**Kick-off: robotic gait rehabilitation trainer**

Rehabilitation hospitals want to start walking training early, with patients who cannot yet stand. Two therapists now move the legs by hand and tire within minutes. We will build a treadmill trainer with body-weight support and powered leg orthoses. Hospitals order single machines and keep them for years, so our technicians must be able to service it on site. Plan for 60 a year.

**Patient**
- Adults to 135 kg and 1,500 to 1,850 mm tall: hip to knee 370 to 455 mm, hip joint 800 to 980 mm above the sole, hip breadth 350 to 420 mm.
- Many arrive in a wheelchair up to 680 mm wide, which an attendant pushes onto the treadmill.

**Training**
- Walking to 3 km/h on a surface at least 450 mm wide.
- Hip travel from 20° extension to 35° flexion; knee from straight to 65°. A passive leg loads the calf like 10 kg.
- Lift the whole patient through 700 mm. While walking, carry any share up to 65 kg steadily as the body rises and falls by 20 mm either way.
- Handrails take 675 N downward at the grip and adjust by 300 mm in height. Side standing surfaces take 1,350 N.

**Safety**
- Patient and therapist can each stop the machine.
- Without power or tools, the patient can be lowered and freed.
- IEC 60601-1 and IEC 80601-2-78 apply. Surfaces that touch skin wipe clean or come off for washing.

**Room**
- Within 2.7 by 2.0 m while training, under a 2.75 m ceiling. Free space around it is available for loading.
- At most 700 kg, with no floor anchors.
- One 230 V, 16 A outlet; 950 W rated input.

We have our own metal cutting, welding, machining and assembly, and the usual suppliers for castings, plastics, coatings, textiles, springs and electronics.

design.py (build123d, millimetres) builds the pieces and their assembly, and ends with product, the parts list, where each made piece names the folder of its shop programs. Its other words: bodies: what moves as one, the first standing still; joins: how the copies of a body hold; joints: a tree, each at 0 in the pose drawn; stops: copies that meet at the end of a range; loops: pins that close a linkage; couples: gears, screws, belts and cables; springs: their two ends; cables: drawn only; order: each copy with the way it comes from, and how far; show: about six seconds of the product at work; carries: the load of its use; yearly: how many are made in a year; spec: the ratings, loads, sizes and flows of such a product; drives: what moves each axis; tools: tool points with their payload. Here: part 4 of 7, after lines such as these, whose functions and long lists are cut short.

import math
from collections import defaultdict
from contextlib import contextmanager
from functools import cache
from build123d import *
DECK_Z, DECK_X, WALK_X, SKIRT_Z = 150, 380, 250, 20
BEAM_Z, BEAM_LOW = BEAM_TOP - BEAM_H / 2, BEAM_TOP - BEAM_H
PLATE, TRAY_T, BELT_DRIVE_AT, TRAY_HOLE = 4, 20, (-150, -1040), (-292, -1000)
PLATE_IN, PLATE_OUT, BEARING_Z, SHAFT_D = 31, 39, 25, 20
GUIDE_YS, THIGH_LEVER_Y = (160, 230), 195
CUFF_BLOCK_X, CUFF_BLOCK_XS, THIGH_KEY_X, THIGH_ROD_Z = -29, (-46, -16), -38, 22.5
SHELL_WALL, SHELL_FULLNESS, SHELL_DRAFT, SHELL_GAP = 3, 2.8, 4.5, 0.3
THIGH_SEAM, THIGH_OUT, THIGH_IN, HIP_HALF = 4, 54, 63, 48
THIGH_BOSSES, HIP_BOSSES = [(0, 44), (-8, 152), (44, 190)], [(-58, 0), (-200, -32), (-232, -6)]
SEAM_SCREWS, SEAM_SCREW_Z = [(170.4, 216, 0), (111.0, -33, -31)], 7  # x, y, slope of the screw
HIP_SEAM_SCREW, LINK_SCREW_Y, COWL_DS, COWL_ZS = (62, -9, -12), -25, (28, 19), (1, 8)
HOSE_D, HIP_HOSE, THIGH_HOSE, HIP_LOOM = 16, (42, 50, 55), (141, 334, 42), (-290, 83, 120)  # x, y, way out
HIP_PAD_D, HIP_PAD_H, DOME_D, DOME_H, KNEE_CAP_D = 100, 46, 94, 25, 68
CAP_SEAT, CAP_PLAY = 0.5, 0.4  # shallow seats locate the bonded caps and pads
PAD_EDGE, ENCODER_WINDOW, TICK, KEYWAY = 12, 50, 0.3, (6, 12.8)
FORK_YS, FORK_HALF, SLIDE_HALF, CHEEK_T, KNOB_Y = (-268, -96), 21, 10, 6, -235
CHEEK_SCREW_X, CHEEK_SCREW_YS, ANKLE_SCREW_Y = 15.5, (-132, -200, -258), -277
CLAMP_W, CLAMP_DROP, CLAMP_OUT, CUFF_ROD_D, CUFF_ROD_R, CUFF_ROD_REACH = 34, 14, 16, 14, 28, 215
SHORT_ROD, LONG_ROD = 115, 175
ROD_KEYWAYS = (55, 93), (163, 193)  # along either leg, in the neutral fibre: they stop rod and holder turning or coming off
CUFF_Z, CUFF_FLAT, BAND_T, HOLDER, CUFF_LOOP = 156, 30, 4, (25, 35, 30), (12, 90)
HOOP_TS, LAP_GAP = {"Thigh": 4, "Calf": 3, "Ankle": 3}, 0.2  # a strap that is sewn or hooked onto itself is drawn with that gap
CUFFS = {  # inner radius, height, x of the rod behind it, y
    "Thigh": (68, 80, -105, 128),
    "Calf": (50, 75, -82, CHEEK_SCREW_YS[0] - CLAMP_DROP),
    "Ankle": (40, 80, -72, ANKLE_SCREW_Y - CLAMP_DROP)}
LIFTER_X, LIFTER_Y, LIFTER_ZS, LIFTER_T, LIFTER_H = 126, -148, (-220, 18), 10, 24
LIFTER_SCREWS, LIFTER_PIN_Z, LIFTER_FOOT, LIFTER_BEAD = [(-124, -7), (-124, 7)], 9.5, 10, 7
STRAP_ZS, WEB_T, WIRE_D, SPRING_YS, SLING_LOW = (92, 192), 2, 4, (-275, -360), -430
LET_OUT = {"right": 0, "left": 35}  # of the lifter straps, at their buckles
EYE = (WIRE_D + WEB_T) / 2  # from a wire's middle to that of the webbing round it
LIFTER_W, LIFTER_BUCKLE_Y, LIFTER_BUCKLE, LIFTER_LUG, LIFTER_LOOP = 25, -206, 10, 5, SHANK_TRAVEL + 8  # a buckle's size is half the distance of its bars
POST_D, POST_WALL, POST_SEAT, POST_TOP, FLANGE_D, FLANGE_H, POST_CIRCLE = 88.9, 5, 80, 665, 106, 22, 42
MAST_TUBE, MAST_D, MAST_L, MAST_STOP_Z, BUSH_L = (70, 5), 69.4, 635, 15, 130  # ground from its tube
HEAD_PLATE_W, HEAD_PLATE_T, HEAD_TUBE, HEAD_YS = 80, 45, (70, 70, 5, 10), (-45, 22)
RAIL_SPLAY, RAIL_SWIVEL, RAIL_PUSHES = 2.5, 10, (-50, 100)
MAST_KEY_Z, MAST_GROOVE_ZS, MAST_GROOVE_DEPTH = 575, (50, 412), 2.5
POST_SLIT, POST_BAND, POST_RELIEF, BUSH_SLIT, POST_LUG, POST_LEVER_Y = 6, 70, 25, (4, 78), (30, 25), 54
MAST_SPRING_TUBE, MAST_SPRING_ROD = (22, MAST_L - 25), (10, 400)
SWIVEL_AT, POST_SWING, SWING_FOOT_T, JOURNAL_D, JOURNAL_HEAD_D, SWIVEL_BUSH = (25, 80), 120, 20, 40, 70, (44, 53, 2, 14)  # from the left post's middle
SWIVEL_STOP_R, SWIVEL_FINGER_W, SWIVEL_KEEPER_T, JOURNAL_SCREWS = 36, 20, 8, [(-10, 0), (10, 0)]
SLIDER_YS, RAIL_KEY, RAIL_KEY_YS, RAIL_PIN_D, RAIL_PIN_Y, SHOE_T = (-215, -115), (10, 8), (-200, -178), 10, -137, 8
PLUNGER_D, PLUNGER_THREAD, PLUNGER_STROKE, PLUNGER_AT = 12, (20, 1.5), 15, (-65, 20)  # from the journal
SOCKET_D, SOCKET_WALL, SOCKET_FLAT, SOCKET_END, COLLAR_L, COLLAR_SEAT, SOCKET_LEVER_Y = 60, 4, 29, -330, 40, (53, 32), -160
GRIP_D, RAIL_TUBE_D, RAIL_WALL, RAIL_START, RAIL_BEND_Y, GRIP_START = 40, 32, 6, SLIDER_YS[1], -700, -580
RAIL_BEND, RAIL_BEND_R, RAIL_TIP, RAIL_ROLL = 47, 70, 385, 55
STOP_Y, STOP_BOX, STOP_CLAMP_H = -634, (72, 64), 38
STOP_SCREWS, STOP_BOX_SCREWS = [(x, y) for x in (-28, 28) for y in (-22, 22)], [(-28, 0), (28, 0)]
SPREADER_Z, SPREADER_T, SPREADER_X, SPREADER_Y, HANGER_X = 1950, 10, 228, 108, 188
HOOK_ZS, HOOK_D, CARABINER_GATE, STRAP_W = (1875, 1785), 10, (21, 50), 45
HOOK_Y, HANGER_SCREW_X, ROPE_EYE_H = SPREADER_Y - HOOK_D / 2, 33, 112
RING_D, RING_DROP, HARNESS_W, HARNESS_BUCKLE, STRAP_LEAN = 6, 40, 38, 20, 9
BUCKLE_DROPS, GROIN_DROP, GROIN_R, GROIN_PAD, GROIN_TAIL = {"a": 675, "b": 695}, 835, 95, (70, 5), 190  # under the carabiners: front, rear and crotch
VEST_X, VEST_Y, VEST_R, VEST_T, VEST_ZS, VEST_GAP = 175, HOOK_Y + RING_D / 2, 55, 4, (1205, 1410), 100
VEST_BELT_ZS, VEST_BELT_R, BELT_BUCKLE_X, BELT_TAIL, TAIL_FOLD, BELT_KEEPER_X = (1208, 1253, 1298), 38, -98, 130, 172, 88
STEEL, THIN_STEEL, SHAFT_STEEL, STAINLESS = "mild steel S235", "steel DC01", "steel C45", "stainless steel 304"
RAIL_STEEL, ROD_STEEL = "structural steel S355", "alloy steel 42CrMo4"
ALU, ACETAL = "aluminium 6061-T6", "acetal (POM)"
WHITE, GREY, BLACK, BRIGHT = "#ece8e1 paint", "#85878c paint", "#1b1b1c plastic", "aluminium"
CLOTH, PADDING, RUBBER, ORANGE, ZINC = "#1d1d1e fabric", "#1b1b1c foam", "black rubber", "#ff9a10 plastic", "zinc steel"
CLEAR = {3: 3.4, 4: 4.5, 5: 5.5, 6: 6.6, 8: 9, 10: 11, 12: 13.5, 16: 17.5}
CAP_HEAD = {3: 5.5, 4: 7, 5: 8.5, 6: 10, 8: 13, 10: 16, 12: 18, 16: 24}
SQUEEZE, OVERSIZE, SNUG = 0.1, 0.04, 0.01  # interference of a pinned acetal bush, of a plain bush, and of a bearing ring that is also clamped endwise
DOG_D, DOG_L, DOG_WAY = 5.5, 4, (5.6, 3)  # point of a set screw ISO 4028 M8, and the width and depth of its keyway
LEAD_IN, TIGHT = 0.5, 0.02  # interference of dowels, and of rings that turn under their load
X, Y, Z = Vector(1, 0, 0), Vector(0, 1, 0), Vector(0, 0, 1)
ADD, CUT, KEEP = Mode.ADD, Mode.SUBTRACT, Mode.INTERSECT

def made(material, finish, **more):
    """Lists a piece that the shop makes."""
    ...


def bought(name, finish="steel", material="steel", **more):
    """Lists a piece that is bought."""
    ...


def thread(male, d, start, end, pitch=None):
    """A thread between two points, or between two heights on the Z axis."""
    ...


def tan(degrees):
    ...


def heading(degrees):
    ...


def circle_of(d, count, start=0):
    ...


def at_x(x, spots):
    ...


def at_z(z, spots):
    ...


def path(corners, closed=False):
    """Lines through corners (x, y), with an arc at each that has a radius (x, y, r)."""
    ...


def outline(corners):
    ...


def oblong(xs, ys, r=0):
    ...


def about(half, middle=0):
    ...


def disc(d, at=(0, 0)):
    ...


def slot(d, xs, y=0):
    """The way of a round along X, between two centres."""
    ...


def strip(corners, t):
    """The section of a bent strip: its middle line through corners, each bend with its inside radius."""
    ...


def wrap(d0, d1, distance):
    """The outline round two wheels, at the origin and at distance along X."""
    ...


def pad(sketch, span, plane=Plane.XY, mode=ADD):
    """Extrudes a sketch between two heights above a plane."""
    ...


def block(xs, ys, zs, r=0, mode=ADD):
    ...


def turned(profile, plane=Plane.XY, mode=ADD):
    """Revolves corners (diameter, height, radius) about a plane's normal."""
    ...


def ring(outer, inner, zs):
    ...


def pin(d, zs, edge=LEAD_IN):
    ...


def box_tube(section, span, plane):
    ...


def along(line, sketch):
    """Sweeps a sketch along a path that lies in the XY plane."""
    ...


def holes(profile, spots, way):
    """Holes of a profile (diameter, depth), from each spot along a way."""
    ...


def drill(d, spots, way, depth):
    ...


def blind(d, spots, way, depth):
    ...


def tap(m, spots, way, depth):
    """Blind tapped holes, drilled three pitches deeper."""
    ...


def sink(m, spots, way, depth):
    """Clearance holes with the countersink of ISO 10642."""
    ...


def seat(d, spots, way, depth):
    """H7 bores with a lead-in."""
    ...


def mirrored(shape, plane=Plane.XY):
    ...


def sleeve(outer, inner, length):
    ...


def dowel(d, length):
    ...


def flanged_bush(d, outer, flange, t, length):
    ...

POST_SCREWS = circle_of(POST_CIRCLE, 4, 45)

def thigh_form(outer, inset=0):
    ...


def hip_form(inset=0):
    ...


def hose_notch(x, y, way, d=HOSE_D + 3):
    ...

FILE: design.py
def thigh_notches(outer):
    """Windows in a thigh shell's rim, each with its depth."""
    shift = -THIGH_SEAM if outer else THIGH_SEAM
    rod = [(oblong((-75, -42), about(CUFF_ROD_D / 2 + 2, CUFFS["Thigh"][3]), 5), THIGH_ROD_Z + CUFF_ROD_D / 2 + 1.5 + shift)] * outer
    return [(oblong(about(19), (225, 290), 5), 19 + shift), (oblong((-80, 55), (-130, 16), 5), 21 + shift), hose_notch(*THIGH_HOSE), *rod]


def hip_notches():
    return [(oblong((-110, 90), (-110, -26), 5), 24), (oblong((-350, -300), (-56, 8), 5), PLATE_IN + 1), hose_notch(*HIP_HOSE), hose_notch(*HIP_LOOM)]


def shell(outside, inside, notches, bosses, depth):
    add(outside)
    add(inside, mode=CUT)
    for sketch, deep in notches:
        pad(sketch, (-1, deep), mode=CUT)
    drill(CLEAR[3], at_z(depth, bosses), -Z, 5)


def cap_seat(d, depth):
    pad(disc(d + CAP_PLAY), (depth - SHELL_GAP - CAP_SEAT, depth), mode=CUT)


def seam_screws(form, screws):
    """Screws beside a shell's seam: where each bears, and its axis."""
    rays = [Axis(Vector(x, y, SEAM_SCREW_Z) - heading(slope) * 20, heading(slope)) for x, y, slope in screws]
    return [max(form.find_intersection_points(ray), key=lambda hit: hit[0].X) for ray in rays]


SEAM_HITS, (HIP_SEAM_HIT,) = seam_screws(thigh_form(True), SEAM_SCREWS), seam_screws(hip_form(), [HIP_SEAM_SCREW])


@made("ABS", WHITE)
def make_right_thigh_outer_shell():
    y, depth = CUFFS["Thigh"][3], THIGH_OUT - THIGH_SEAM
    with BuildPart() as p:
        shell(thigh_form(True), thigh_form(True, SHELL_WALL), thigh_notches(True), THIGH_BOSSES, depth)
        drill(12, [(0, THIGH_LEVER_Y, depth), (CUFF_BLOCK_X, y, depth)], -Z, 8)
        for spot, way in SEAM_HITS:
            sink(3, [spot - way * 0.4], -way, 5)
    return p.part


@made("ABS", WHITE)
def make_left_thigh_outer_shell():
    return mirrored(make_right_thigh_outer_shell())


@made("ABS", WHITE)
def make_left_thigh_inner_shell():
    with BuildPart() as p:
        shell(thigh_form(False), thigh_form(False, SHELL_WALL), thigh_notches(False), THIGH_BOSSES, THIGH_IN + THIGH_SEAM)
        cap_seat(KNEE_CAP_D, THIGH_IN + THIGH_SEAM)
        drill(CAP_HEAD[8] + 1, [(0, THIGH_LEVER_Y, THIGH_IN + THIGH_SEAM)], -Z, 8)  # to the stop screw
    return p.part


@made("ABS", WHITE)
def make_right_thigh_inner_shell():
    return mirrored(make_left_thigh_inner_shell())


@cache
def hip_shell():
    with BuildPart() as p:
        shell(hip_form(), hip_form(SHELL_WALL), hip_notches(), HIP_BOSSES, HIP_HALF)
        cap_seat(HIP_PAD_D, HIP_HALF)
        drill(ENCODER_WINDOW, [(0, 0, HIP_HALF)], -Z, 8)
    return p.part


@made("ABS", WHITE)
def make_hip_shell_right():
    spot, way = HIP_SEAM_HIT
    with BuildPart() as p:
        add(hip_shell())
        sink(3, [spot - way * 0.4], -way, 5)
    return p.part


@made("ABS", WHITE)
def make_hip_shell_left():
    return mirrored(hip_shell())


@made("PA12", WHITE)
def make_hose_cowl():
    """It fills the notch between two shells, and blends them into the hose."""
    (base_d, tip_d), (low, high), half = COWL_DS, COWL_ZS, hose_notch(0, 0, 0)[1]
    with BuildPart() as p:
        turned([(0, low), (base_d, low), (base_d, low + 1), (tip_d + 2, low + 3, 5), (tip_d, high), (0, high)])
        block(about(half + SHELL_GAP), about(half - 0.2), (-5, low))
        drill(HOSE_D + 0.2, [(0, 0, high)], -Z, high + 5)
    return p.part


def shell_boss(face):
    with BuildPart() as p:
        ring(12, CLEAR[3], (0, face - SHELL_WALL - PLATE_OUT))
    return p.part


@made("ABS", "white plastic")
def make_hip_boss():
    return shell_boss(HIP_HALF)


@made("ABS", "white plastic")
def make_thigh_outer_boss():
    return shell_boss(THIGH_OUT)


@made("ABS", "white plastic")
def make_thigh_inner_boss():
    return shell_boss(THIGH_IN)


@made("ABS", "white plastic")
def make_seam_tab():
    with BuildPart() as p:
        pad(outline([(6, 0), (-SEAM_SCREW_Z - 0.3, 0), (-SEAM_SCREW_Z - 9, -1.2), (-SEAM_SCREW_Z - 9, -6), (6, -6)]), about(4), Plane.XZ)
        drill(3, [(0, 0, 0)], -Z, 6)
    return p.part


def dome(d, h, wall):
    with BuildPart() as p:
        with BuildSketch(Plane.XZ):
            Ellipse(d / 2, h)
            Ellipse(d / 2 - 2 * wall, h - wall, mode=CUT)
            Rectangle(d, d, align=Align.MIN, mode=KEEP)
        revolve()
    return p.part


@made("PA12", WHITE)
def make_hip_dome():
    return dome(DOME_D, DOME_H, 2.5)


@made("PA12", WHITE)
def make_knee_cap():
    return dome(KNEE_CAP_D, 7, 2.5)


@made("foam", PADDING)
def make_hip_pad():
    with BuildPart() as p:
        pad(disc(HIP_PAD_D), (0, HIP_PAD_H))
        fillet(p.edges().group_by(Axis.Z)[-1], PAD_EDGE)
    return p.part


# ---------------------------------------------------------------- cuffs and foot lifters
KEYWAY_FLOOR = CUFF_ROD_D / 2 - DOG_WAY[1]


@bought("self-adhesive plastic washer 14.5 x 21 x 2", BLACK, "PA6")
def make_rod_collar():
    return sleeve(21, CUFF_ROD_D + 0.5, 2)


@made(ALU, BRIGHT)
def make_cuff_clamp():
    with BuildPart() as p:
        pad(outline([(-11, 0), (CLAMP_DROP + 7, 0), (CLAMP_DROP + 7, CLAMP_W, 3), (-11, CLAMP_W, 3)]), about(FORK_HALF + 1), Plane.YZ)
        drill(CUFF_ROD_D + 0.25, [(-FORK_HALF - 1, 0, CLAMP_OUT)], X, 2 * FORK_HALF + 2)
        drill(8, [(0, CLAMP_DROP + 7, CLAMP_OUT)], -Y, CLAMP_DROP + 7)
        drill(8, [(0, 0, CLAMP_W)], -Z, CLAMP_W - CLAMP_OUT)
        holes([(10, 0), (10, 16), (CLEAR[5], 16), (CLEAR[5], CLAMP_W)], [(x, CLAMP_DROP, CLAMP_W) for x in about(CHEEK_SCREW_X)], -Z)
    return p.part


def cuff_rod_line(length):
    return [(length, 0), (0, 0, CUFF_ROD_R), (0, CUFF_ROD_REACH)]


def cuff_rod(length):
    with BuildPart() as p:
        along(path(cuff_rod_line(length)), disc(CUFF_ROD_D))
        for turn, span in zip((0, 90), ROD_KEYWAYS):
            for side in (-1, 1):  # above and below, so that it serves on either leg
                pad(Rot(0, 0, turn) * slot(DOG_WAY[0], span), (side * KEYWAY_FLOOR, side * CUFF_ROD_D), mode=CUT)
    return p.part


@made(ROD_STEEL, "chrome")
def make_short_cuff_rod():
    return cuff_rod(SHORT_ROD)


@made(ROD_STEEL, "chrome")
def make_long_cuff_rod():
    return cuff_rod(LONG_ROD)


@made(STAINLESS, "steel")
def make_cuff_holder():
    w, h, length = HOLDER
    with BuildPart() as p:
        block(about(w / 2), about(h / 2), about(length / 2))
        drill(CUFF_ROD_D + 0.25, [(0, 0, length / 2)], -Z, length)
        drill(8, [(0, h / 2, 0)], -Y, h / 2)
    return p.part


def cuff_hoop(kind):
    r, t = CUFFS[kind][0] + BAND_T, HOOP_TS[kind]
    half, end = CUFF_FLAT / 2 + r + t / 2, r + t + 4
    with BuildPart() as p:
        pad(strip([(end, -half), (t / 2, -half, r), (t / 2, half, r), (end, half)], t), about(25))
    return p.part


def cuff_front(kind):
    return HOOP_TS[kind] + 3 * BAND_T + LAP_GAP + 2 * CUFFS[kind][0] + CUFF_FLAT


def cuff_start(kind):
    """The band's inner end, which carries the loop."""
    r = CUFFS[kind][0]
    return HOOP_TS[kind] + BAND_T + r + CUFF_FLAT, CUFF_FLAT / 2 + r + BAND_T / 2


def cuff_band(kind):
    """It lines the hoop, crosses the front of the leg, is pulled tight through the loop, and hooks back onto itself."""
    (r, h, *_), (start, y), lap = CUFFS[kind], cuff_start(kind), BAND_T + LAP_GAP
    back, outer, eye = HOOP_TS[kind] + BAND_T / 2, cuff_front(kind) - BAND_T / 2, 1.5 * BAND_T
    fold, corner = start + WIRE_D / 2 + CUFF_LOOP[0] - eye, r - 22
    with BuildPart() as p:
        pad(strip([(start, y), (back, y, r), (back, -y, r), (outer - lap, -y, r), (outer - lap, y + BAND_T - 2 * eye, corner), (fold, y + BAND_T - 2 * eye, BAND_T),
                   (fold, y + BAND_T, BAND_T), (outer, y + BAND_T, corner + lap), (outer, -y - lap, r + lap), (start - 10, -y - lap)], BAND_T), about(h / 2))
    return p.part


@made(STAINLESS, "steel")
def make_thigh_hoop():
    return cuff_hoop("Thigh")


@made(STAINLESS, "steel")
def make_calf_hoop():
    return cuff_hoop("Calf")


@made(STAINLESS, "steel")
def make_ankle_hoop():
    return cuff_hoop("Ankle")


@made("fabric", CLOTH)
def make_thigh_band():
    return cuff_band("Thigh")


@made("fabric", CLOTH)
def make_calf_band():
    return cuff_band("Calf")


@made("fabric", CLOTH)
def make_ankle_band():
    return cuff_band("Ankle")


@made("fabric", CLOTH)
def make_cuff_tail():
    with BuildPart() as p:
        pad(outline([(-15, 36, 5), (45, 36, 40), (100, -50, 80), (112, -165, 4), (72, -135, 10), (62, -45, 25), (-15, -36, 5)]), about(WEB_T / 2))
    return p.part


def wire_ring(w, h, r, d):
    with BuildPart() as p:
        along(path([(-w / 2, -h / 2, r), (w / 2, -h / 2, r), (w / 2, h / 2, r), (-w / 2, h / 2, r)], closed=True), disc(d))
    return p.part


@bought("strap loop 82 x 8, stainless wire 4", "chrome")
def make_cuff_loop():
    return wire_ring(*CUFF_LOOP, 4, WIRE_D)


@made("fabric", CLOTH)
def make_cuff_tab():
    with BuildPart() as p:
        pad(strip([(-27, -EYE), (EYE, -EYE, WIRE_D / 2), (EYE, EYE, WIRE_D / 2), (-27, EYE)], WEB_T), about(35), Plane.XZ)
    return p.part


@made("fabric", CLOTH)
def make_loop_strap():
    with BuildPart() as p:
        pad(strip([(-32, -EYE), (EYE, -EYE, WIRE_D / 2), (EYE, EYE, WIRE_D / 2), (-75, EYE)], WEB_T), about(12), Plane.XZ)
    return p.part


@made(ALU, BRIGHT)
def make_lifter_arm():
    root, foot, (low, high) = FORK_HALF, FORK_HALF + LIFTER_FOOT, about(LIFTER_H / 2, LIFTER_Y)
    with BuildPart() as p:
        pad(outline([(root, low - 18), (foot, low - 18, 2), (foot, low, 7), (LIFTER_X, low), (LIFTER_X, high + LIFTER_BEAD, 3),
                     (LIFTER_X - LIFTER_BEAD, high + LIFTER_BEAD, 3), (LIFTER_X - LIFTER_BEAD, high, 3.5), (foot, high, 3.5), (foot, high + 18, 2), (root, high + 18)]), about(14))
        drill(CLEAR[5], at_x(root, LIFTER_SCREWS), X, LIFTER_FOOT)
        tap(8, [(LIFTER_X, LIFTER_Y, 0)], -X, 16)
        blind(4, [(LIFTER_X, LIFTER_Y, z) for z in about(LIFTER_PIN_Z)], -X, 8)
    return p.part


@made(ALU, "polished aluminium")
def make_lifter_bar():
    tip, root = LIFTER_ZS
    with BuildPart() as p:
        block(LIFTER_ZS, about(LIFTER_H / 2), (0, LIFTER_T), 3)
        block((tip, tip + 10), about(LIFTER_H / 2 + LIFTER_LUG), (0, LIFTER_T), 3)  # keeps the straps on
        block((tip + 10, -22), about(4.5), (0, LIFTER_T), 4.5, CUT)
        drill(CLEAR[8], [(0, 0, 0)], Z, LIFTER_T)
        blind(4, [(x, 0, 0) for x in about(LIFTER_PIN_Z)], Z, 5)  # for the pins that keep it level
    return p.part


def sewn_eye(x, y, way, side, lap, d=WIRE_D):
    """The corners of webbing that runs up (1) or down (-1) on one side of a bar at x, y, goes round it, and is box-stitched onto itself."""
    eye = (d + WEB_T) / 2
    near, far, sewn = x + side * eye, x - side * eye, x + side * (eye - WEB_T - LAP_GAP)
    return [(near, y + way * eye, d / 2), (far, y + way * eye, d / 2), (far, y - way * 5, WEB_T), (sewn, y - way * 14, WEB_T), (sewn, y - way * lap)]


def buckle(w, half):
    """A frame with a bar for the sewn end toward +Y, and toward -Y a bar and a lip between which the loaded strap jams."""
    low, high = -EYE - WEB_T / 2, EYE + 4
    block(about(w / 2 + 3.4), (-half - 11, half + 5), (low, high), 3)
    for ys, top in (((half - 6, half + 5), high), (about(6, -half), high), ((-half - 11, -half), -low)):
        block(about(w / 2 + 0.5), ys, (low, top), mode=CUT)
    for y in about(half):
        pad(disc(WIRE_D, (y, 0)), about(w / 2 + 1), Plane.YZ)


def lifter_strap(drop):
    """Sewn to its buckle, it runs over the bar, through the spring's eye and back through the buckle.

    Its tail hangs in a loop and is hooked back above the buckle, clear of the belt. The loop lets the foot down by the shank's whole travel.
    """
    back, high, eye = -(LIFTER_T + WEB_T) / 2, LIFTER_Y + LIFTER_H / 2 + WEB_T, SPRING_YS[0] - drop
    top = LIFTER_BUCKLE_Y - LIFTER_BUCKLE + EYE
    bight = Vector(3 * EYE, top - 16) + heading(-82) * (LIFTER_LOOP - drop)
    hooked = 3 * EYE + WEB_T + LAP_GAP
    tail = [(3 * EYE, top - 16, 20), (bight.X, bight.Y, WEB_T), (bight.X + 10, bight.Y, WEB_T), (hooked + 6, LIFTER_BUCKLE_Y + 18, 10), (hooked, LIFTER_BUCKLE_Y + 32, 10), (hooked, LIFTER_Y + 4)]
    with BuildPart() as p:
        pad(strip([*sewn_eye(2 * EYE, LIFTER_BUCKLE_Y + LIFTER_BUCKLE, -1, 1, 56)[::-1], (3 * EYE, high, WEB_T), (back, high, WEB_T), (back, eye + 20, 20), (-EYE, eye + 6, 20),
                   (-EYE, eye - EYE, WIRE_D / 2), (EYE, eye - EYE, WIRE_D / 2), (EYE, top, WIRE_D / 2), (3 * EYE, top, WIRE_D / 2), *tail], WEB_T),
            about(LIFTER_W / 2))
    return p.part


@made("fabric", CLOTH)
def make_right_lifter_strap():
    return lifter_strap(LET_OUT["right"])


@made("fabric", CLOTH)
def make_left_lifter_strap():
    return lifter_strap(LET_OUT["left"])


@bought("ladder-lock buckle 25", BLACK, "acetal (POM)")
def make_lifter_buckle():
    with BuildPart() as p:
        buckle(LIFTER_W, LIFTER_BUCKLE)
    return p.part


@bought("extension spring 1.5 N/mm in a sleeve 18 x 65, with strap eyes", "chrome", grams=60)
def make_lifter_spring():
    length, eye = SPRING_YS[0] - SPRING_YS[1], wire_ring(33, 11, 4, WIRE_D)
    with BuildPart() as p:
        pin(18, (10 - length, -10), 2)
        with Locations(Plane.YZ.shift_origin((0, 0, -5.5)), Plane.XZ.shift_origin((0, 0, 5.5 - length))):
            add(eye)
    return p.part


SLING_HALF = (STRAP_ZS[1] - STRAP_ZS[0]) / 2


@made("fabric", CLOTH)
def make_sole_strap():
    x, eye = SLING_HALF - EYE, SPRING_YS[1] + EYE
    half = [(x, SLING_LOW, 22), (x, eye, WIRE_D / 2), (x + 2 * EYE, eye, WIRE_D / 2), (x + 2 * EYE, eye - 40)]
    with BuildPart() as p:
        pad(strip([(-c[0], *c[1:]) for c in half[::-1]] + half, WEB_T), about(LIFTER_W / 2))
    return p.part


@made("fabric", CLOTH)
def make_foot_sling():
    x, low = SLING_HALF - EYE - WEB_T, SLING_LOW + WEB_T
    with BuildPart() as p:
        pad(strip([(-x, SPRING_YS[1]), (-x, low, 22 - WEB_T), (x, low, 22 - WEB_T), (x, SPRING_YS[1])], WEB_T), about(37))
    return p.part


@made("fabric", CLOTH)
def make_instep_pad():
    with BuildPart() as p:
        block((-SLING_HALF - 18, SLING_HALF + 48), about(25), about(BAND_T / 2), 22)
    return p.part


# ---------------------------------------------------------------- handrails and stop button
MAST_TOP = -HEAD_TUBE[0] / 2 - HEAD_PLATE_T
SOCKET_BORE = SOCKET_D - 2 * SOCKET_WALL
SLIDER_D, KEY_FLOOR = SOCKET_BORE - 0.6, SOCKET_FLAT - RAIL_KEY[1] - 0.2  # socket and rail are precision tube, EN 10305-1
SHOE_YS, SOCKET_SLOT = (SLIDER_YS[0], SOCKET_LEVER_Y + 14), RAIL_KEY[0] + 0.2
SOCKET_SLOT_YS = (RAIL_KEY_YS[0] + 0.1 + RAIL_PUSHES[0], SOCKET_LEVER_Y + (8 - SOCKET_SLOT) / 2 + RAIL_PUSHES[1])  # its ends stop the key and the lever's stud
COLLAR_PIN, JOURNAL_END = 15, BEAM_LOW - SWIVEL_BUSH[2] - 0.3 - DECK_Z
MAST_GROOVE_W = MAST_D * math.sin(math.radians(RAIL_SWIVEL / 2) + math.asin(DOG_D / MAST_D))
PLUNGER = "spring indexing plunger M20 x 1.5, hardened pin 12, with rest position"
MAST_SPRING = "gas spring 10/22, 150 N, stroke 350, with extension tube and studs M8"  # it carries mast and rail while the clamp is open
STOP_UNIT = "emergency stop station, mushroom 60, two opening contacts, 24 V"


@made(STEEL, WHITE)
def make_post_flange():
    with BuildPart() as p:
        turned([(0, 0), (FLANGE_D, 0), (FLANGE_D, FLANGE_H - 8), (FLANGE_D - 8, FLANGE_H), (0, FLANGE_H)])
        drill(CLEAR[10], at_z(0, POST_SCREWS), Z, FLANGE_H)
        tap(8, [(0, 0, FLANGE_H)], -Z, 12)
    return p.part


@made(STEEL, WHITE)
def make_swing_foot():
    post, lock = -Vector(*SWIVEL_AT), Vector(*PLUNGER_AT)
    with BuildPart() as p:
        for end, d in ((post, FLANGE_D), (lock, 2 * PLUNGER_THREAD[0])):
            pad(wrap(JOURNAL_HEAD_D + 30, d, end.length), (0, SWING_FOOT_T), Plane((0, 0, 0), x_dir=end, z_dir=Z))
        drill(JOURNAL_HEAD_D + 0.4, [(0, 0, 0)], Z, SWING_FOOT_T)
        drill(PLUNGER_THREAD[0], [lock], Z, SWING_FOOT_T)
        drill(8, [post], Z, SWING_FOOT_T)
    return p.part


@made(RAIL_STEEL, WHITE)
def make_post_journal():
    d = JOURNAL_D - 0.02
    with BuildPart() as p:
        turned([(0, JOURNAL_END), (d - 2, JOURNAL_END), (d, JOURNAL_END + 1), (d, 0), (JOURNAL_HEAD_D, 0), (JOURNAL_HEAD_D, FLANGE_H), (0, FLANGE_H)])
        tap(8, at_z(JOURNAL_END, JOURNAL_SCREWS), Z, 15)
    return p.part


@bought("flanged plain bush 40 x 44 x 16, PTFE lined", "bronze", "bronze")
def make_swivel_bush():
    return flanged_bush(JOURNAL_D, *SWIVEL_BUSH)


@made(STEEL, ZINC)
def make_swivel_keeper():
    """It holds the journal down, and its finger ends the swing on two screw heads."""
    with BuildPart() as p:
        pad(disc(SWIVEL_BUSH[1]) + oblong((0, SWIVEL_STOP_R + 6), about(SWIVEL_FINGER_W / 2), 3), (-SWIVEL_KEEPER_T, 0))
        drill(CLEAR[8], at_z(0, JOURNAL_SCREWS), -Z, SWIVEL_KEEPER_T)
    return p.part


@made(STEEL, WHITE)
def make_post_tube():
    """A T-shaped slit at the back makes its top a clamp band, which holds the mast against some 770 N m and 15 kN"""
    r = POST_D / 2
    with BuildPart() as p:
        ring(POST_D, POST_D - 2 * POST_WALL, (DECK_Z + FLANGE_H, POST_TOP))
        seat(POST_SEAT, [(0, 0, POST_TOP)], -Z, BUSH_L + 2)
        block(about(POST_SLIT / 2), (0, r), (POST_TOP - POST_BAND, POST_TOP), mode=CUT)
        block(about(r), (r - POST_RELIEF, r), (POST_TOP - POST_BAND - POST_SLIT, POST_TOP - POST_BAND), mode=CUT)
        drill(8, [(0, r, MAST_KEY_Z)], -Y, 2 * POST_WALL)
    return p.part


def post_lug(hole):
    w, t = POST_LUG
    with BuildPart() as p:
        block((POST_SLIT / 2, w), (0, POST_LEVER_Y + 12), about(t / 2), 2)
        pad(disc(POST_D), about(t / 2), mode=CUT)
        drill(hole, [(w, POST_LEVER_Y, 0)], -X, w)
    return p.part


@made(STEEL, WHITE)
def make_lever_lug():
    return post_lug(CLEAR[12])


@made(STEEL, WHITE)
def make_tapped_lug():
    return post_lug(12)


@bought("adjustable clamp lever M12 x 63, handle 108, class 8.8 stud", BLACK, grams=260, threads=[thread(True, 12, 0, -63)])
def make_post_lever():
    with BuildPart() as p:
        turned([(0, -63), (10, -63), (12, -62), (12, 0), (23, 0), (23, 10), (30, 12), (28, 42, 6), (0, 42)])
        pad(outline([(0, 20), (55, 36, 70), (108, 42, 5), (108, 54, 5), (52, 50, 70), (0, 39)]), about(7), Plane.XZ)
    return p.part


@bought("ISO7089 M12")
def make_lever_washer():
    return sleeve(24, 13, 2.5)


@bought(MAST_SPRING, "black paint", grams=520, threads=[thread(True, 8, 0, 10)])
def make_mast_spring_tube():
    d, length = MAST_SPRING_TUBE
    with BuildPart() as p:
        turned([(0, -length), (d, -length), (d, 0), (8, 0), (8, 10), (0, 10)])
        drill(MAST_SPRING_ROD[0] + 0.1, [(0, 0, -length)], Z, MAST_SPRING_ROD[1] - 20)
    return p.part

@bought(MAST_SPRING, "chrome", grams=240, threads=[thread(True, 8, 0, -10)])
def make_mast_spring_rod():
    d, length = MAST_SPRING_ROD
    with BuildPart() as p:
        turned([(0, -10), (8, -10), (8, 0), (d, 0), (d, length), (0, length)])
    return p.part


@bought(PLUNGER, ZINC, threads=[thread(True, PLUNGER_THREAD[0], 0, -SWING_FOOT_T, PLUNGER_THREAD[1])])
def make_plunger_body():
    with BuildPart() as p:
        pad(outline(circle_of(27.7, 6)), (0, 10))
        pad(disc(PLUNGER_THREAD[0]), (-SWING_FOOT_T, 0))
        drill(PLUNGER_D + 0.05, [(0, 0, 10)], -Z, SWING_FOOT_T + 10)
    return p.part


@bought(PLUNGER, BLACK, grams=45)
def make_plunger_pin():
    tip = -SWING_FOOT_T - PLUNGER_STROKE
    with BuildPart() as p:
        turned([(0, tip), (PLUNGER_D - 2, tip), (PLUNGER_D, tip + 1), (PLUNGER_D, 10), (18, 10), (18, 20), (30, 24), (30, 32, 4), (0, 32)])
    return p.part


@made(ACETAL, "#d8d8d6 plastic")
def make_post_bush():
    """Its slit top hugs the mast, so that the post's clamp has no play to take up; the rest guides it."""
    spigot, band, guide = POST_SEAT + SQUEEZE, MAST_D - OVERSIZE, MAST_D + 0.3
    with BuildPart() as p:
        turned([(band, 8), (POST_D - 4, 8), (POST_D, 6), (POST_D, 0), (spigot, 0), (spigot, 2 - BUSH_L), (spigot - 2, -BUSH_L), (guide, -BUSH_L),
                (guide, -POST_BAND - 2), (band, -POST_BAND)])
        pad(slot(BUSH_SLIT[0], about(BUSH_SLIT[1])), (0, POST_D), Plane.ZX, CUT)  # it closes with the post's clamp
        drill(8.2, [(0, POST_D / 2, MAST_KEY_Z - POST_TOP)], -Y, 20)  # the key screw pins it in the post
    return p.part


@made(STAINLESS, "chrome")
def make_rail_mast():
    """The flanks of its groove end the swivel on the post's key screw"""
    with BuildPart() as p:
        ring(MAST_D, MAST_TUBE[0] - 2 * MAST_TUBE[1], (0, MAST_L))
        drill(5, [(0, MAST_D / 2, MAST_STOP_Z)], -Y, 10)
        pad(oblong(MAST_GROOVE_ZS, about(MAST_GROOVE_W / 2), 4.5), (MAST_D / 2 - MAST_GROOVE_DEPTH, MAST_D), Plane.ZX, CUT)
    return p.part


@made(STEEL, WHITE)
def make_head_plate():
    """Its back is round, so that no corner nears the pelvis frame as the rail swivels"""
    half = HEAD_PLATE_W / 2
    with BuildPart() as p:
        pad(outline([(-half, HEAD_YS[0], 3), (half, HEAD_YS[0], 3), (half, half, half), (-half, half, half)]), (0, HEAD_PLATE_T))
        tap(8, [(0, 0, 0)], Z, 14)
    return p.part


@made(STEEL, WHITE)
def make_rail_head():
    with BuildPart() as p:
        box_tube(HEAD_TUBE, HEAD_YS, Plane.ZX)
    return p.part


@made(STEEL, WHITE)
def make_head_cap():
    with BuildPart() as p:
        block(about(HEAD_TUBE[0] / 2), about(HEAD_TUBE[1] / 2), (0, PLATE), HEAD_TUBE[3])
    return p.part


@made(STEEL, WHITE)
def make_rail_socket():
    with BuildPart() as p:
        ring(SOCKET_D, SOCKET_BORE, (SOCKET_END, HEAD_YS[1]))
        drill(COLLAR_SEAT[0], [(0, 0, SOCKET_END)], Z, COLLAR_SEAT[1])
        pad(slot(SOCKET_SLOT, SOCKET_SLOT_YS), (0, SOCKET_D), Plane.ZY, CUT)
        block((-SOCKET_D, -SOCKET_FLAT), about(SOCKET_D), (SHOE_YS[0] + RAIL_PUSHES[0] - 2, SHOE_YS[1] + RAIL_PUSHES[1] + 2), mode=CUT)  # for the shoe
        drill(4, [(SOCKET_D / 2, 0, SOCKET_END + COLLAR_PIN)], -X, 2 * SOCKET_WALL)
    return p.part


@made(ACETAL, "#cfcfcd plastic")
def make_socket_collar():
    spigot, bore = COLLAR_SEAT[0] + SQUEEZE, RAIL_TUBE_D + 0.6
    with BuildPart() as p:
        turned([(bore, -COLLAR_L), (SOCKET_D - 8, -COLLAR_L), (SOCKET_D + 2, 8 - COLLAR_L), (SOCKET_D + 2, 0), (spigot, 0), (spigot, 28), (spigot - 2, 30), (bore, 30)])
        drill(4, [(SOCKET_D / 2, 0, COLLAR_PIN)], -X, SOCKET_D / 2)
    return p.part


@made(STEEL, ZINC)
def make_socket_bush():
    """Pinned on the rail's end, it slides in the socket, and its key takes the grip's torque"""
    half = RAIL_KEY[0] / 2
    with BuildPart() as p:
        pin(SLIDER_D, SLIDER_YS, 1)
        drill(RAIL_TUBE_D + 0.3, [(0, 0, SLIDER_YS[0])], Z, SLIDER_YS[1] - SLIDER_YS[0])
        pad(oblong(about(half), (RAIL_KEY_YS[0] - half, RAIL_KEY_YS[1] + half), half), (-SOCKET_D, -KEY_FLOOR), Plane.YZ, CUT)
        drill(8, [(-SOCKET_D / 2, 0, SOCKET_LEVER_Y)], X, SOCKET_D / 2)
        drill(RAIL_PIN_D, [(0, -SOCKET_D / 2, RAIL_PIN_Y)], Y, SOCKET_D)
    return p.part


@bought("parallel key DIN 6885 A 10 x 8 x 32")
def make_rail_key():
    with BuildPart() as p:
        pad(slot(RAIL_KEY[0], RAIL_KEY_YS), (0, RAIL_KEY[1]))
    return p.part


@bought("hardened dowel ISO 8734 10 m6 x 50")
def make_rail_pin():
    return dowel(RAIL_PIN_D + TIGHT, 50)


@made(ALU, BRIGHT)
def make_rail_shoe():
    """The lever draws it against the socket's slot."""
    with BuildPart() as p:
        block(SHOE_YS, about(11), (0, SHOE_T), 5)
        drill(CLEAR[8], [(SOCKET_LEVER_Y, 0, 0)], Z, SHOE_T)
    return p.part


def rail_line(start, more=0):
    return [(0, start), (0, RAIL_BEND_Y, RAIL_BEND_R), tuple(Y * RAIL_BEND_Y + heading(RAIL_BEND - 90) * (RAIL_TIP + more))[:2]]


@made(RAIL_STEEL, "#3a3a3c paint")
def make_handrail():
    with BuildPart() as p:
        along(path(rail_line(RAIL_START)), disc(RAIL_TUBE_D) - disc(RAIL_TUBE_D - 2 * RAIL_WALL))
        for way in (Z.rotate(Axis.Y, side * RAIL_ROLL) for side in (-1, 1)):  # a hole for the pin, for either hand
            drill(RAIL_PIN_D, [Y * RAIL_PIN_Y - way * RAIL_TUBE_D / 2], way, RAIL_TUBE_D)
    return p.part


def rail_grip(start):
    with BuildPart() as p:
        along(path(rail_line(start)), disc(GRIP_D) - disc(RAIL_TUBE_D))
    return p.part


@bought("foam grip hose 32 x 40, 500 long", "#1e1e1f rubber", "foam")
def make_left_rail_grip():
    return rail_grip(GRIP_START)


@bought("foam grip hose 32 x 40, 415 long", "#1e1e1f rubber", "foam")
def make_right_rail_grip():
    """It ends at the stop station, which grips the bare tube."""
    return rail_grip(STOP_Y - STOP_BOX[1] / 2 - 0.5)


@bought("ribbed tube plug 20, cap 41", BLACK, "LDPE")
def make_rail_plug():
    ribs = RAIL_TUBE_D - 2 * RAIL_WALL + 0.08
    with BuildPart() as p:
        turned([(0, -15), (ribs, -15), (ribs, 0), (GRIP_D + 1, 0), (GRIP_D + 1, 7, 3), (0, 7)])
    return p.part


def stop_clamp_half():
    pad(oblong(about(STOP_BOX[0] / 2), (0.5, STOP_CLAMP_H)), about(STOP_BOX[1] / 2), Plane.XZ)
    drill(RAIL_TUBE_D, [(0, -STOP_BOX[1] / 2, 0)], Y, STOP_BOX[1])


@made(ALU, "#232325 paint")
def make_stop_clamp():
    with BuildPart() as p:
        stop_clamp_half()
        holes([(10, 0), (10, 16), (CLEAR[5], 16), (CLEAR[5], STOP_CLAMP_H)], at_z(STOP_CLAMP_H, STOP_SCREWS), -Z)
    return p.part


@made(ALU, "#232325 paint")
def make_stop_saddle():
    with BuildPart() as p:
        stop_clamp_half()
        tap(5, at_z(0.5, STOP_SCREWS), Z, 15)
        holes([(8, 0), (8, 26), (CLEAR[4], 26), (CLEAR[4], STOP_CLAMP_H)], at_z(0, STOP_BOX_SCREWS), Z)
    return p.part


@bought(STOP_UNIT, BLACK, "PC", grams=70, threads=[thread(False, 4, (x, y, 0), (x, y, 10)) for x, y in STOP_BOX_SCREWS])
def make_stop_box():
    with BuildPart() as p:
        block(about(STOP_BOX[0] / 2 - 1), about(STOP_BOX[1] / 2), (0, 24), 5)
        pad(disc(18, (12, 0)), (0, STOP_BOX[1] / 2 + 2), Plane.ZX)  # cord gland
        pad(disc(18, (0, 12)), (0, STOP_BOX[0] / 2 + 1), Plane.YZ)  # plug in the spare entry
        block(about(1, STOP_BOX[0] / 2 + 1), about(1), (6, 18), mode=CUT)
        tap(4, at_z(0, STOP_BOX_SCREWS), Z, 10)
    return p.part


@bought(STOP_UNIT, "#e0a520 plastic", "PC", grams=50)
def make_stop_lid():
    with BuildPart() as p:
        block(about(STOP_BOX[0] / 2 - 1), about(STOP_BOX[1] / 2), (0, 20), 5)
        fillet(p.edges().group_by(Axis.Z)[-1], 3)
    return p.part


@bought(STOP_UNIT, "#d8321e plastic", "PC", grams=40)
def make_stop_button():
    with BuildPart() as p:
        turned([(0, 0), (30, 0), (30, 12), (60, 12), (60, 36, 16), (20, 44, 30), (0, 44)])
    return p.part


# ---------------------------------------------------------------- spreader and harness
def spreader_plan(x, y, waist, end, r):
    quarter = [(x, y, r), (x - end, y, r), (x - end, waist, 14)]
    half = quarter + [(-a, b, c) for a, b, c in quarter[::-1]]
    return outline(half + [(-a, -b, c) for a, b, c in half])


@made(RAIL_STEEL, "black paint")
def make_spreader_plate():
    with BuildPart() as p:
        pad(spreader_plan(SPREADER_X, SPREADER_Y, 48, 80, 5), (0, SPREADER_T))
        for x in about(HANGER_X):
            for side in (-1, 1):
                block(about(STRAP_W / 2 + 2, x), about(2 * HOOK_D, side * SPREADER_Y), (0, SPREADER_T), 5, CUT)
                drill(5, [(ear, side * HOOK_Y, 0) for ear in about(HANGER_SCREW_X, x)], Z, SPREADER_T)
        drill(12, [(0, 0, 0)], Z, SPREADER_T)
    return p.part


@made(STEEL, "black paint")
def make_hanger_bar():
    """It is pushed through a hanger's sewn eye, and lies on the plate across its notch."""
    with BuildPart() as p:
        block(about(SPREADER_X - HANGER_X), about(HOOK_D / 2), (0, HOOK_D))
        drill(CLEAR[5], [(x, 0, 0) for x in about(HANGER_SCREW_X)], Z, HOOK_D)
    return p.part


def spreader_pad(t):
    with BuildPart() as p:
        pad(spreader_plan(SPREADER_X + 7, SPREADER_Y - 16, 56, 94, 16), (0, t))
        fillet(p.edges().group_by(Axis.Z)[-1], PAD_EDGE)
    return p.part


@made("foam", PADDING)
def make_spreader_lower_pad():
    blank = spreader_pad(34)
    with BuildPart() as p:
        add(blank)
        drill(30, [(0, 0, 0)], Z, 12)  # over the eye bolt's nut
    return p.part


@made("foam", PADDING)
def make_spreader_upper_pad():
    blank = spreader_pad(14)
    with BuildPart() as p:
        add(blank)
        drill(50, [(0, 0, 0)], Z, 14)
    return p.part


ROPE = "hoist rope 6, made up with thimble and pressed ferrule on a lifting eye bolt DIN 580 M12, 340 kg, proof-loaded"


@bought(ROPE, ZINC, threads=[thread(True, 12, 0, -20.5)])
def make_eye_bolt():
    with BuildPart() as p:
        turned([(0, -20.5), (12, -20.5), (12, 0), (30, 0), (24, 10), (0, 10)])
        with Locations(Plane.XZ.shift_origin((0, 0, 28))):
            Torus(21, 6)
    return p.part


@bought(ROPE)
def make_rope_eye():
    """At the top of the hoist it rises into the boom"""
    thimble = wire_ring(26, 44, 12, 8)
    with BuildPart() as p:
        with Locations(Plane.YZ.shift_origin((0, 0, 60.8))):
            add(thimble)
        pin(13, (ROPE_EYE_H - 31, ROPE_EYE_H), 1)
    return p.part


@bought("sewn webbing sling 100, two eyes at right angles, 22 kN", CLOTH, "fabric")
def make_hanger():
    low, top, gathered = HOOK_ZS[0], SPREADER_Z + SPREADER_T, 14
    web = oblong(about(STRAP_W / 2), about(WEB_T))
    with BuildPart() as p:
        pad(web, (low + 50, top))
        loft([Pos(0, 0, low + HOOK_D / 2) * oblong(about(3), about(gathered / 2 - 1)), Pos(0, 0, low + 50) * web], ruled=True)
        for grow, mode in ((WEB_T, ADD), (0, CUT)):
            pad(disc(HOOK_D + 2 * grow, (0, low)), about(gathered / 2), Plane.XZ, mode)
            pad(oblong(about(HOOK_D / 2 + grow), (top - grow, top + HOOK_D + grow), grow), about(STRAP_W / 2), Plane.YZ, mode)
    return p.part


CARABINER = "screw-gate carabiner 100, 22 kN"


@bought(CARABINER, "chrome", "aluminium")
def make_carabiner():
    (x, opening), y = CARABINER_GATE, (HOOK_ZS[0] - HOOK_ZS[1]) / 2
    with BuildPart() as p:
        along(path([(-x, -opening / 2), (-x, -y, 13), (x, -y, 13), (x, y, 13), (-x, y, 13), (-x, opening / 2)]), disc(HOOK_D - 0.05))
    return p.part


@bought(CARABINER, "#e0662a paint", "aluminium")
def make_carabiner_gate():
    end = CARABINER_GATE[1] / 2
    with BuildPart() as p:
        turned([(0, -end), (HOOK_D, -end), (HOOK_D, 0), (14, 2), (14, end), (0, end)])
    return p.part


@bought("welded delta ring for webbing 38, wire 6, 15 kN", "black paint")
def make_delta_ring():
    """It lets the strap keep its full width, in place of an end gathered on the carabiner"""
    r = (HOOK_D + RING_D) / 2
    half = (RING_DROP + 2 * r) * tan(30)
    with BuildPart() as p:
        along(path([(0, 2 * r, r), (-half, -RING_DROP, 7), (half, -RING_DROP, 7)], closed=True), disc(RING_D))
    return p.part


STRAP_Y = VEST_Y + WEB_T / 2


def suspension_strap(kind):
    """One length of webbing from the ring to the groin strap's buckle."""
    top, low = sewn_eye(HOOK_Y, -RING_DROP, 1, 1, 80, RING_D), sewn_eye(STRAP_Y + EYE, HARNESS_BUCKLE - BUCKLE_DROPS[kind], -1, -1, 60)
    with BuildPart() as p:
        pad(strip(top[::-1] + low, WEB_T), about(HARNESS_W / 2), Plane.YZ)
    return p.part


@made("fabric", CLOTH)
def make_suspension_strap_a():
    return suspension_strap("a")


@made("fabric", CLOTH)
def make_suspension_strap_b():
    return suspension_strap("b")


@made("fabric", CLOTH)
def make_vest():
    """Open at the front, where the belts draw it together."""
    x, y, r = VEST_X - VEST_T / 2, VEST_Y - VEST_T / 2, VEST_R - VEST_T
    with BuildPart() as p:
        pad(strip([(VEST_GAP / 2, -y), (x, -y, r), (x, y, r), (-x, y, r), (-x, -y, r), (-VEST_GAP / 2, -y)], VEST_T), VEST_ZS)
    return p.part


@made("fabric", CLOTH)
def make_chest_flap():
    """Sewn on at one end, with hook-and-loop tape at the other."""
    with BuildPart() as p:
        block(about(VEST_GAP / 2 + 45), (VEST_BELT_ZS[2] + HARNESS_W + 6, VEST_ZS[1]), (0, VEST_T), 8)
    return p.part


@made("fabric", "#2a2a2b fabric")
def make_vest_belt():
    """Sewn round one bar of its buckle and pulled tight through the other; its tail folds over and hangs."""
    x, y, r, lap = VEST_X + WEB_T / 2, STRAP_Y + WEB_T, VEST_BELT_R, WEB_T + LAP_GAP
    sewn = [(b, a, *radius) for a, b, *radius in sewn_eye(-y - EYE, BELT_BUCKLE_X - HARNESS_BUCKLE, 1, 1, 0)[:-1]]
    turn, end, out = BELT_BUCKLE_X + HARNESS_BUCKLE - EYE, BELT_BUCKLE_X + HARNESS_BUCKLE + 14, -y - 2 * EYE
    crease = Axis((end, out - EYE, HARNESS_W), X - Z)
    with BuildPart() as p:
        pad(strip([(end, out), (turn, out, WIRE_D / 2), (turn, -y, WIRE_D / 2), (x, -y, r), (x, y, r), (-x, y, r), (-x, -y, r), *sewn,
                   (-x - lap, -y - lap, r + lap), (-x - lap, -y + r + 10)], WEB_T), (0, HARNESS_W))
        pad(outline([(end, 0), (end + HARNESS_W, 0), (end, HARNESS_W)]), about(WEB_T / 2, -out), Plane.XZ)
        mitre = p.faces().filter_by(Axis((0, 0, 0), X + Z))[0]
        revolve(mitre, crease, TAIL_FOLD)
        extrude(mitre.rotate(crease, TAIL_FOLD), BELT_TAIL, dir=X.rotate(Axis((0, 0, 0), crease.direction), TAIL_FOLD))
    return p.part


@made("fabric", CLOTH)
def make_belt_keeper():
    with BuildPart() as p:
        block(about(LIFTER_W / 2), (VEST_BELT_ZS[0], VEST_BELT_ZS[2] + HARNESS_W), (0, WEB_T), 2)
    return p.part


@made("fabric", CLOTH)
def make_groin_strap():
    """Both ends run through buckles: let out, they give a tall patient 150 more under the spreader."""
    front, rear = ([(side * STRAP_Y, -GROIN_DROP, GROIN_R), (side * STRAP_Y, top, WIRE_D / 2), (side * (STRAP_Y + 2 * EYE), top, WIRE_D / 2),
                    (side * (STRAP_Y + 2 * EYE), top - GROIN_TAIL)] for side, top in zip((-1, 1), (EYE - HARNESS_BUCKLE - drop for drop in BUCKLE_DROPS.values())))
    with BuildPart() as p:
        pad(strip(front[::-1] + rear, WEB_T), about(HARNESS_W / 2), Plane.YZ)
    return p.part


@made("fabric", CLOTH)
def make_groin_pad():
    """Washable spacer fabric."""
    w, t = GROIN_PAD
    y, low, r = VEST_Y - t / 2, (WEB_T + t) / 2 - GROIN_DROP, GROIN_R - t
    with BuildPart() as p:
        pad(strip([(-y, low + GROIN_R + 5), (-y, low, r), (y, low, r), (y, low + GROIN_R + 5)], t), about(w / 2), Plane.YZ)
    return p.part


QUICK_BUCKLE = "quick-release harness buckle 38 with adjuster, 9 kN"


def buckle_half(mode):
    """The adjuster's tongue latches in the half that is sewn on."""
    w, end = HARNESS_W, -2 * HARNESS_BUCKLE
    with BuildPart() as p:
        buckle(HARNESS_W, HARNESS_BUCKLE)
        drill(18, [(x, 2, -10) for x in about(w / 2 + 7)], Z, 20)  # release tabs
        pad(outline([(end, -10), (-8, -10), (-8, -1), (10, -1), (10, 4), (-8, 4), (-8, 10), (end, 10)]), about(w), Plane.YZ, mode)
    return p.part


@bought(QUICK_BUCKLE, "black paint", "aluminium")
def make_harness_buckle():
    return buckle_half(CUT)


@bought(QUICK_BUCKLE, "black paint", "aluminium")
def make_buckle_tongue():
    return buckle_half(KEEP)


@bought("snap hook 45 for webbing 25", "chrome")
def make_snap_hook():
    return wire_ring(42, 32, 4, WIRE_D)


# ---------------------------------------------------------------- fitting: each copy's place, body, joins and step
PLACES, BODIES, JOINS, STEPS, SCREWS = defaultdict(list), defaultdict(list, frame=[]), [], [[]], {}
JOINTS, STOPS, LOOPS, COUPLES, DRIVES, SPRINGS, TOOLS, CABLES, EARTHS = [], [], [], [], [], [], [], [], {}
WORLD = Location()


def facing(spot, way, x_dir=None):
    """A place whose Z axis points along a way."""
    return Plane(Vector(spot), x_dir=x_dir, z_dir=way).location


def rounded(vector):
    return [round(v, 6) + 0.0 for v in vector]
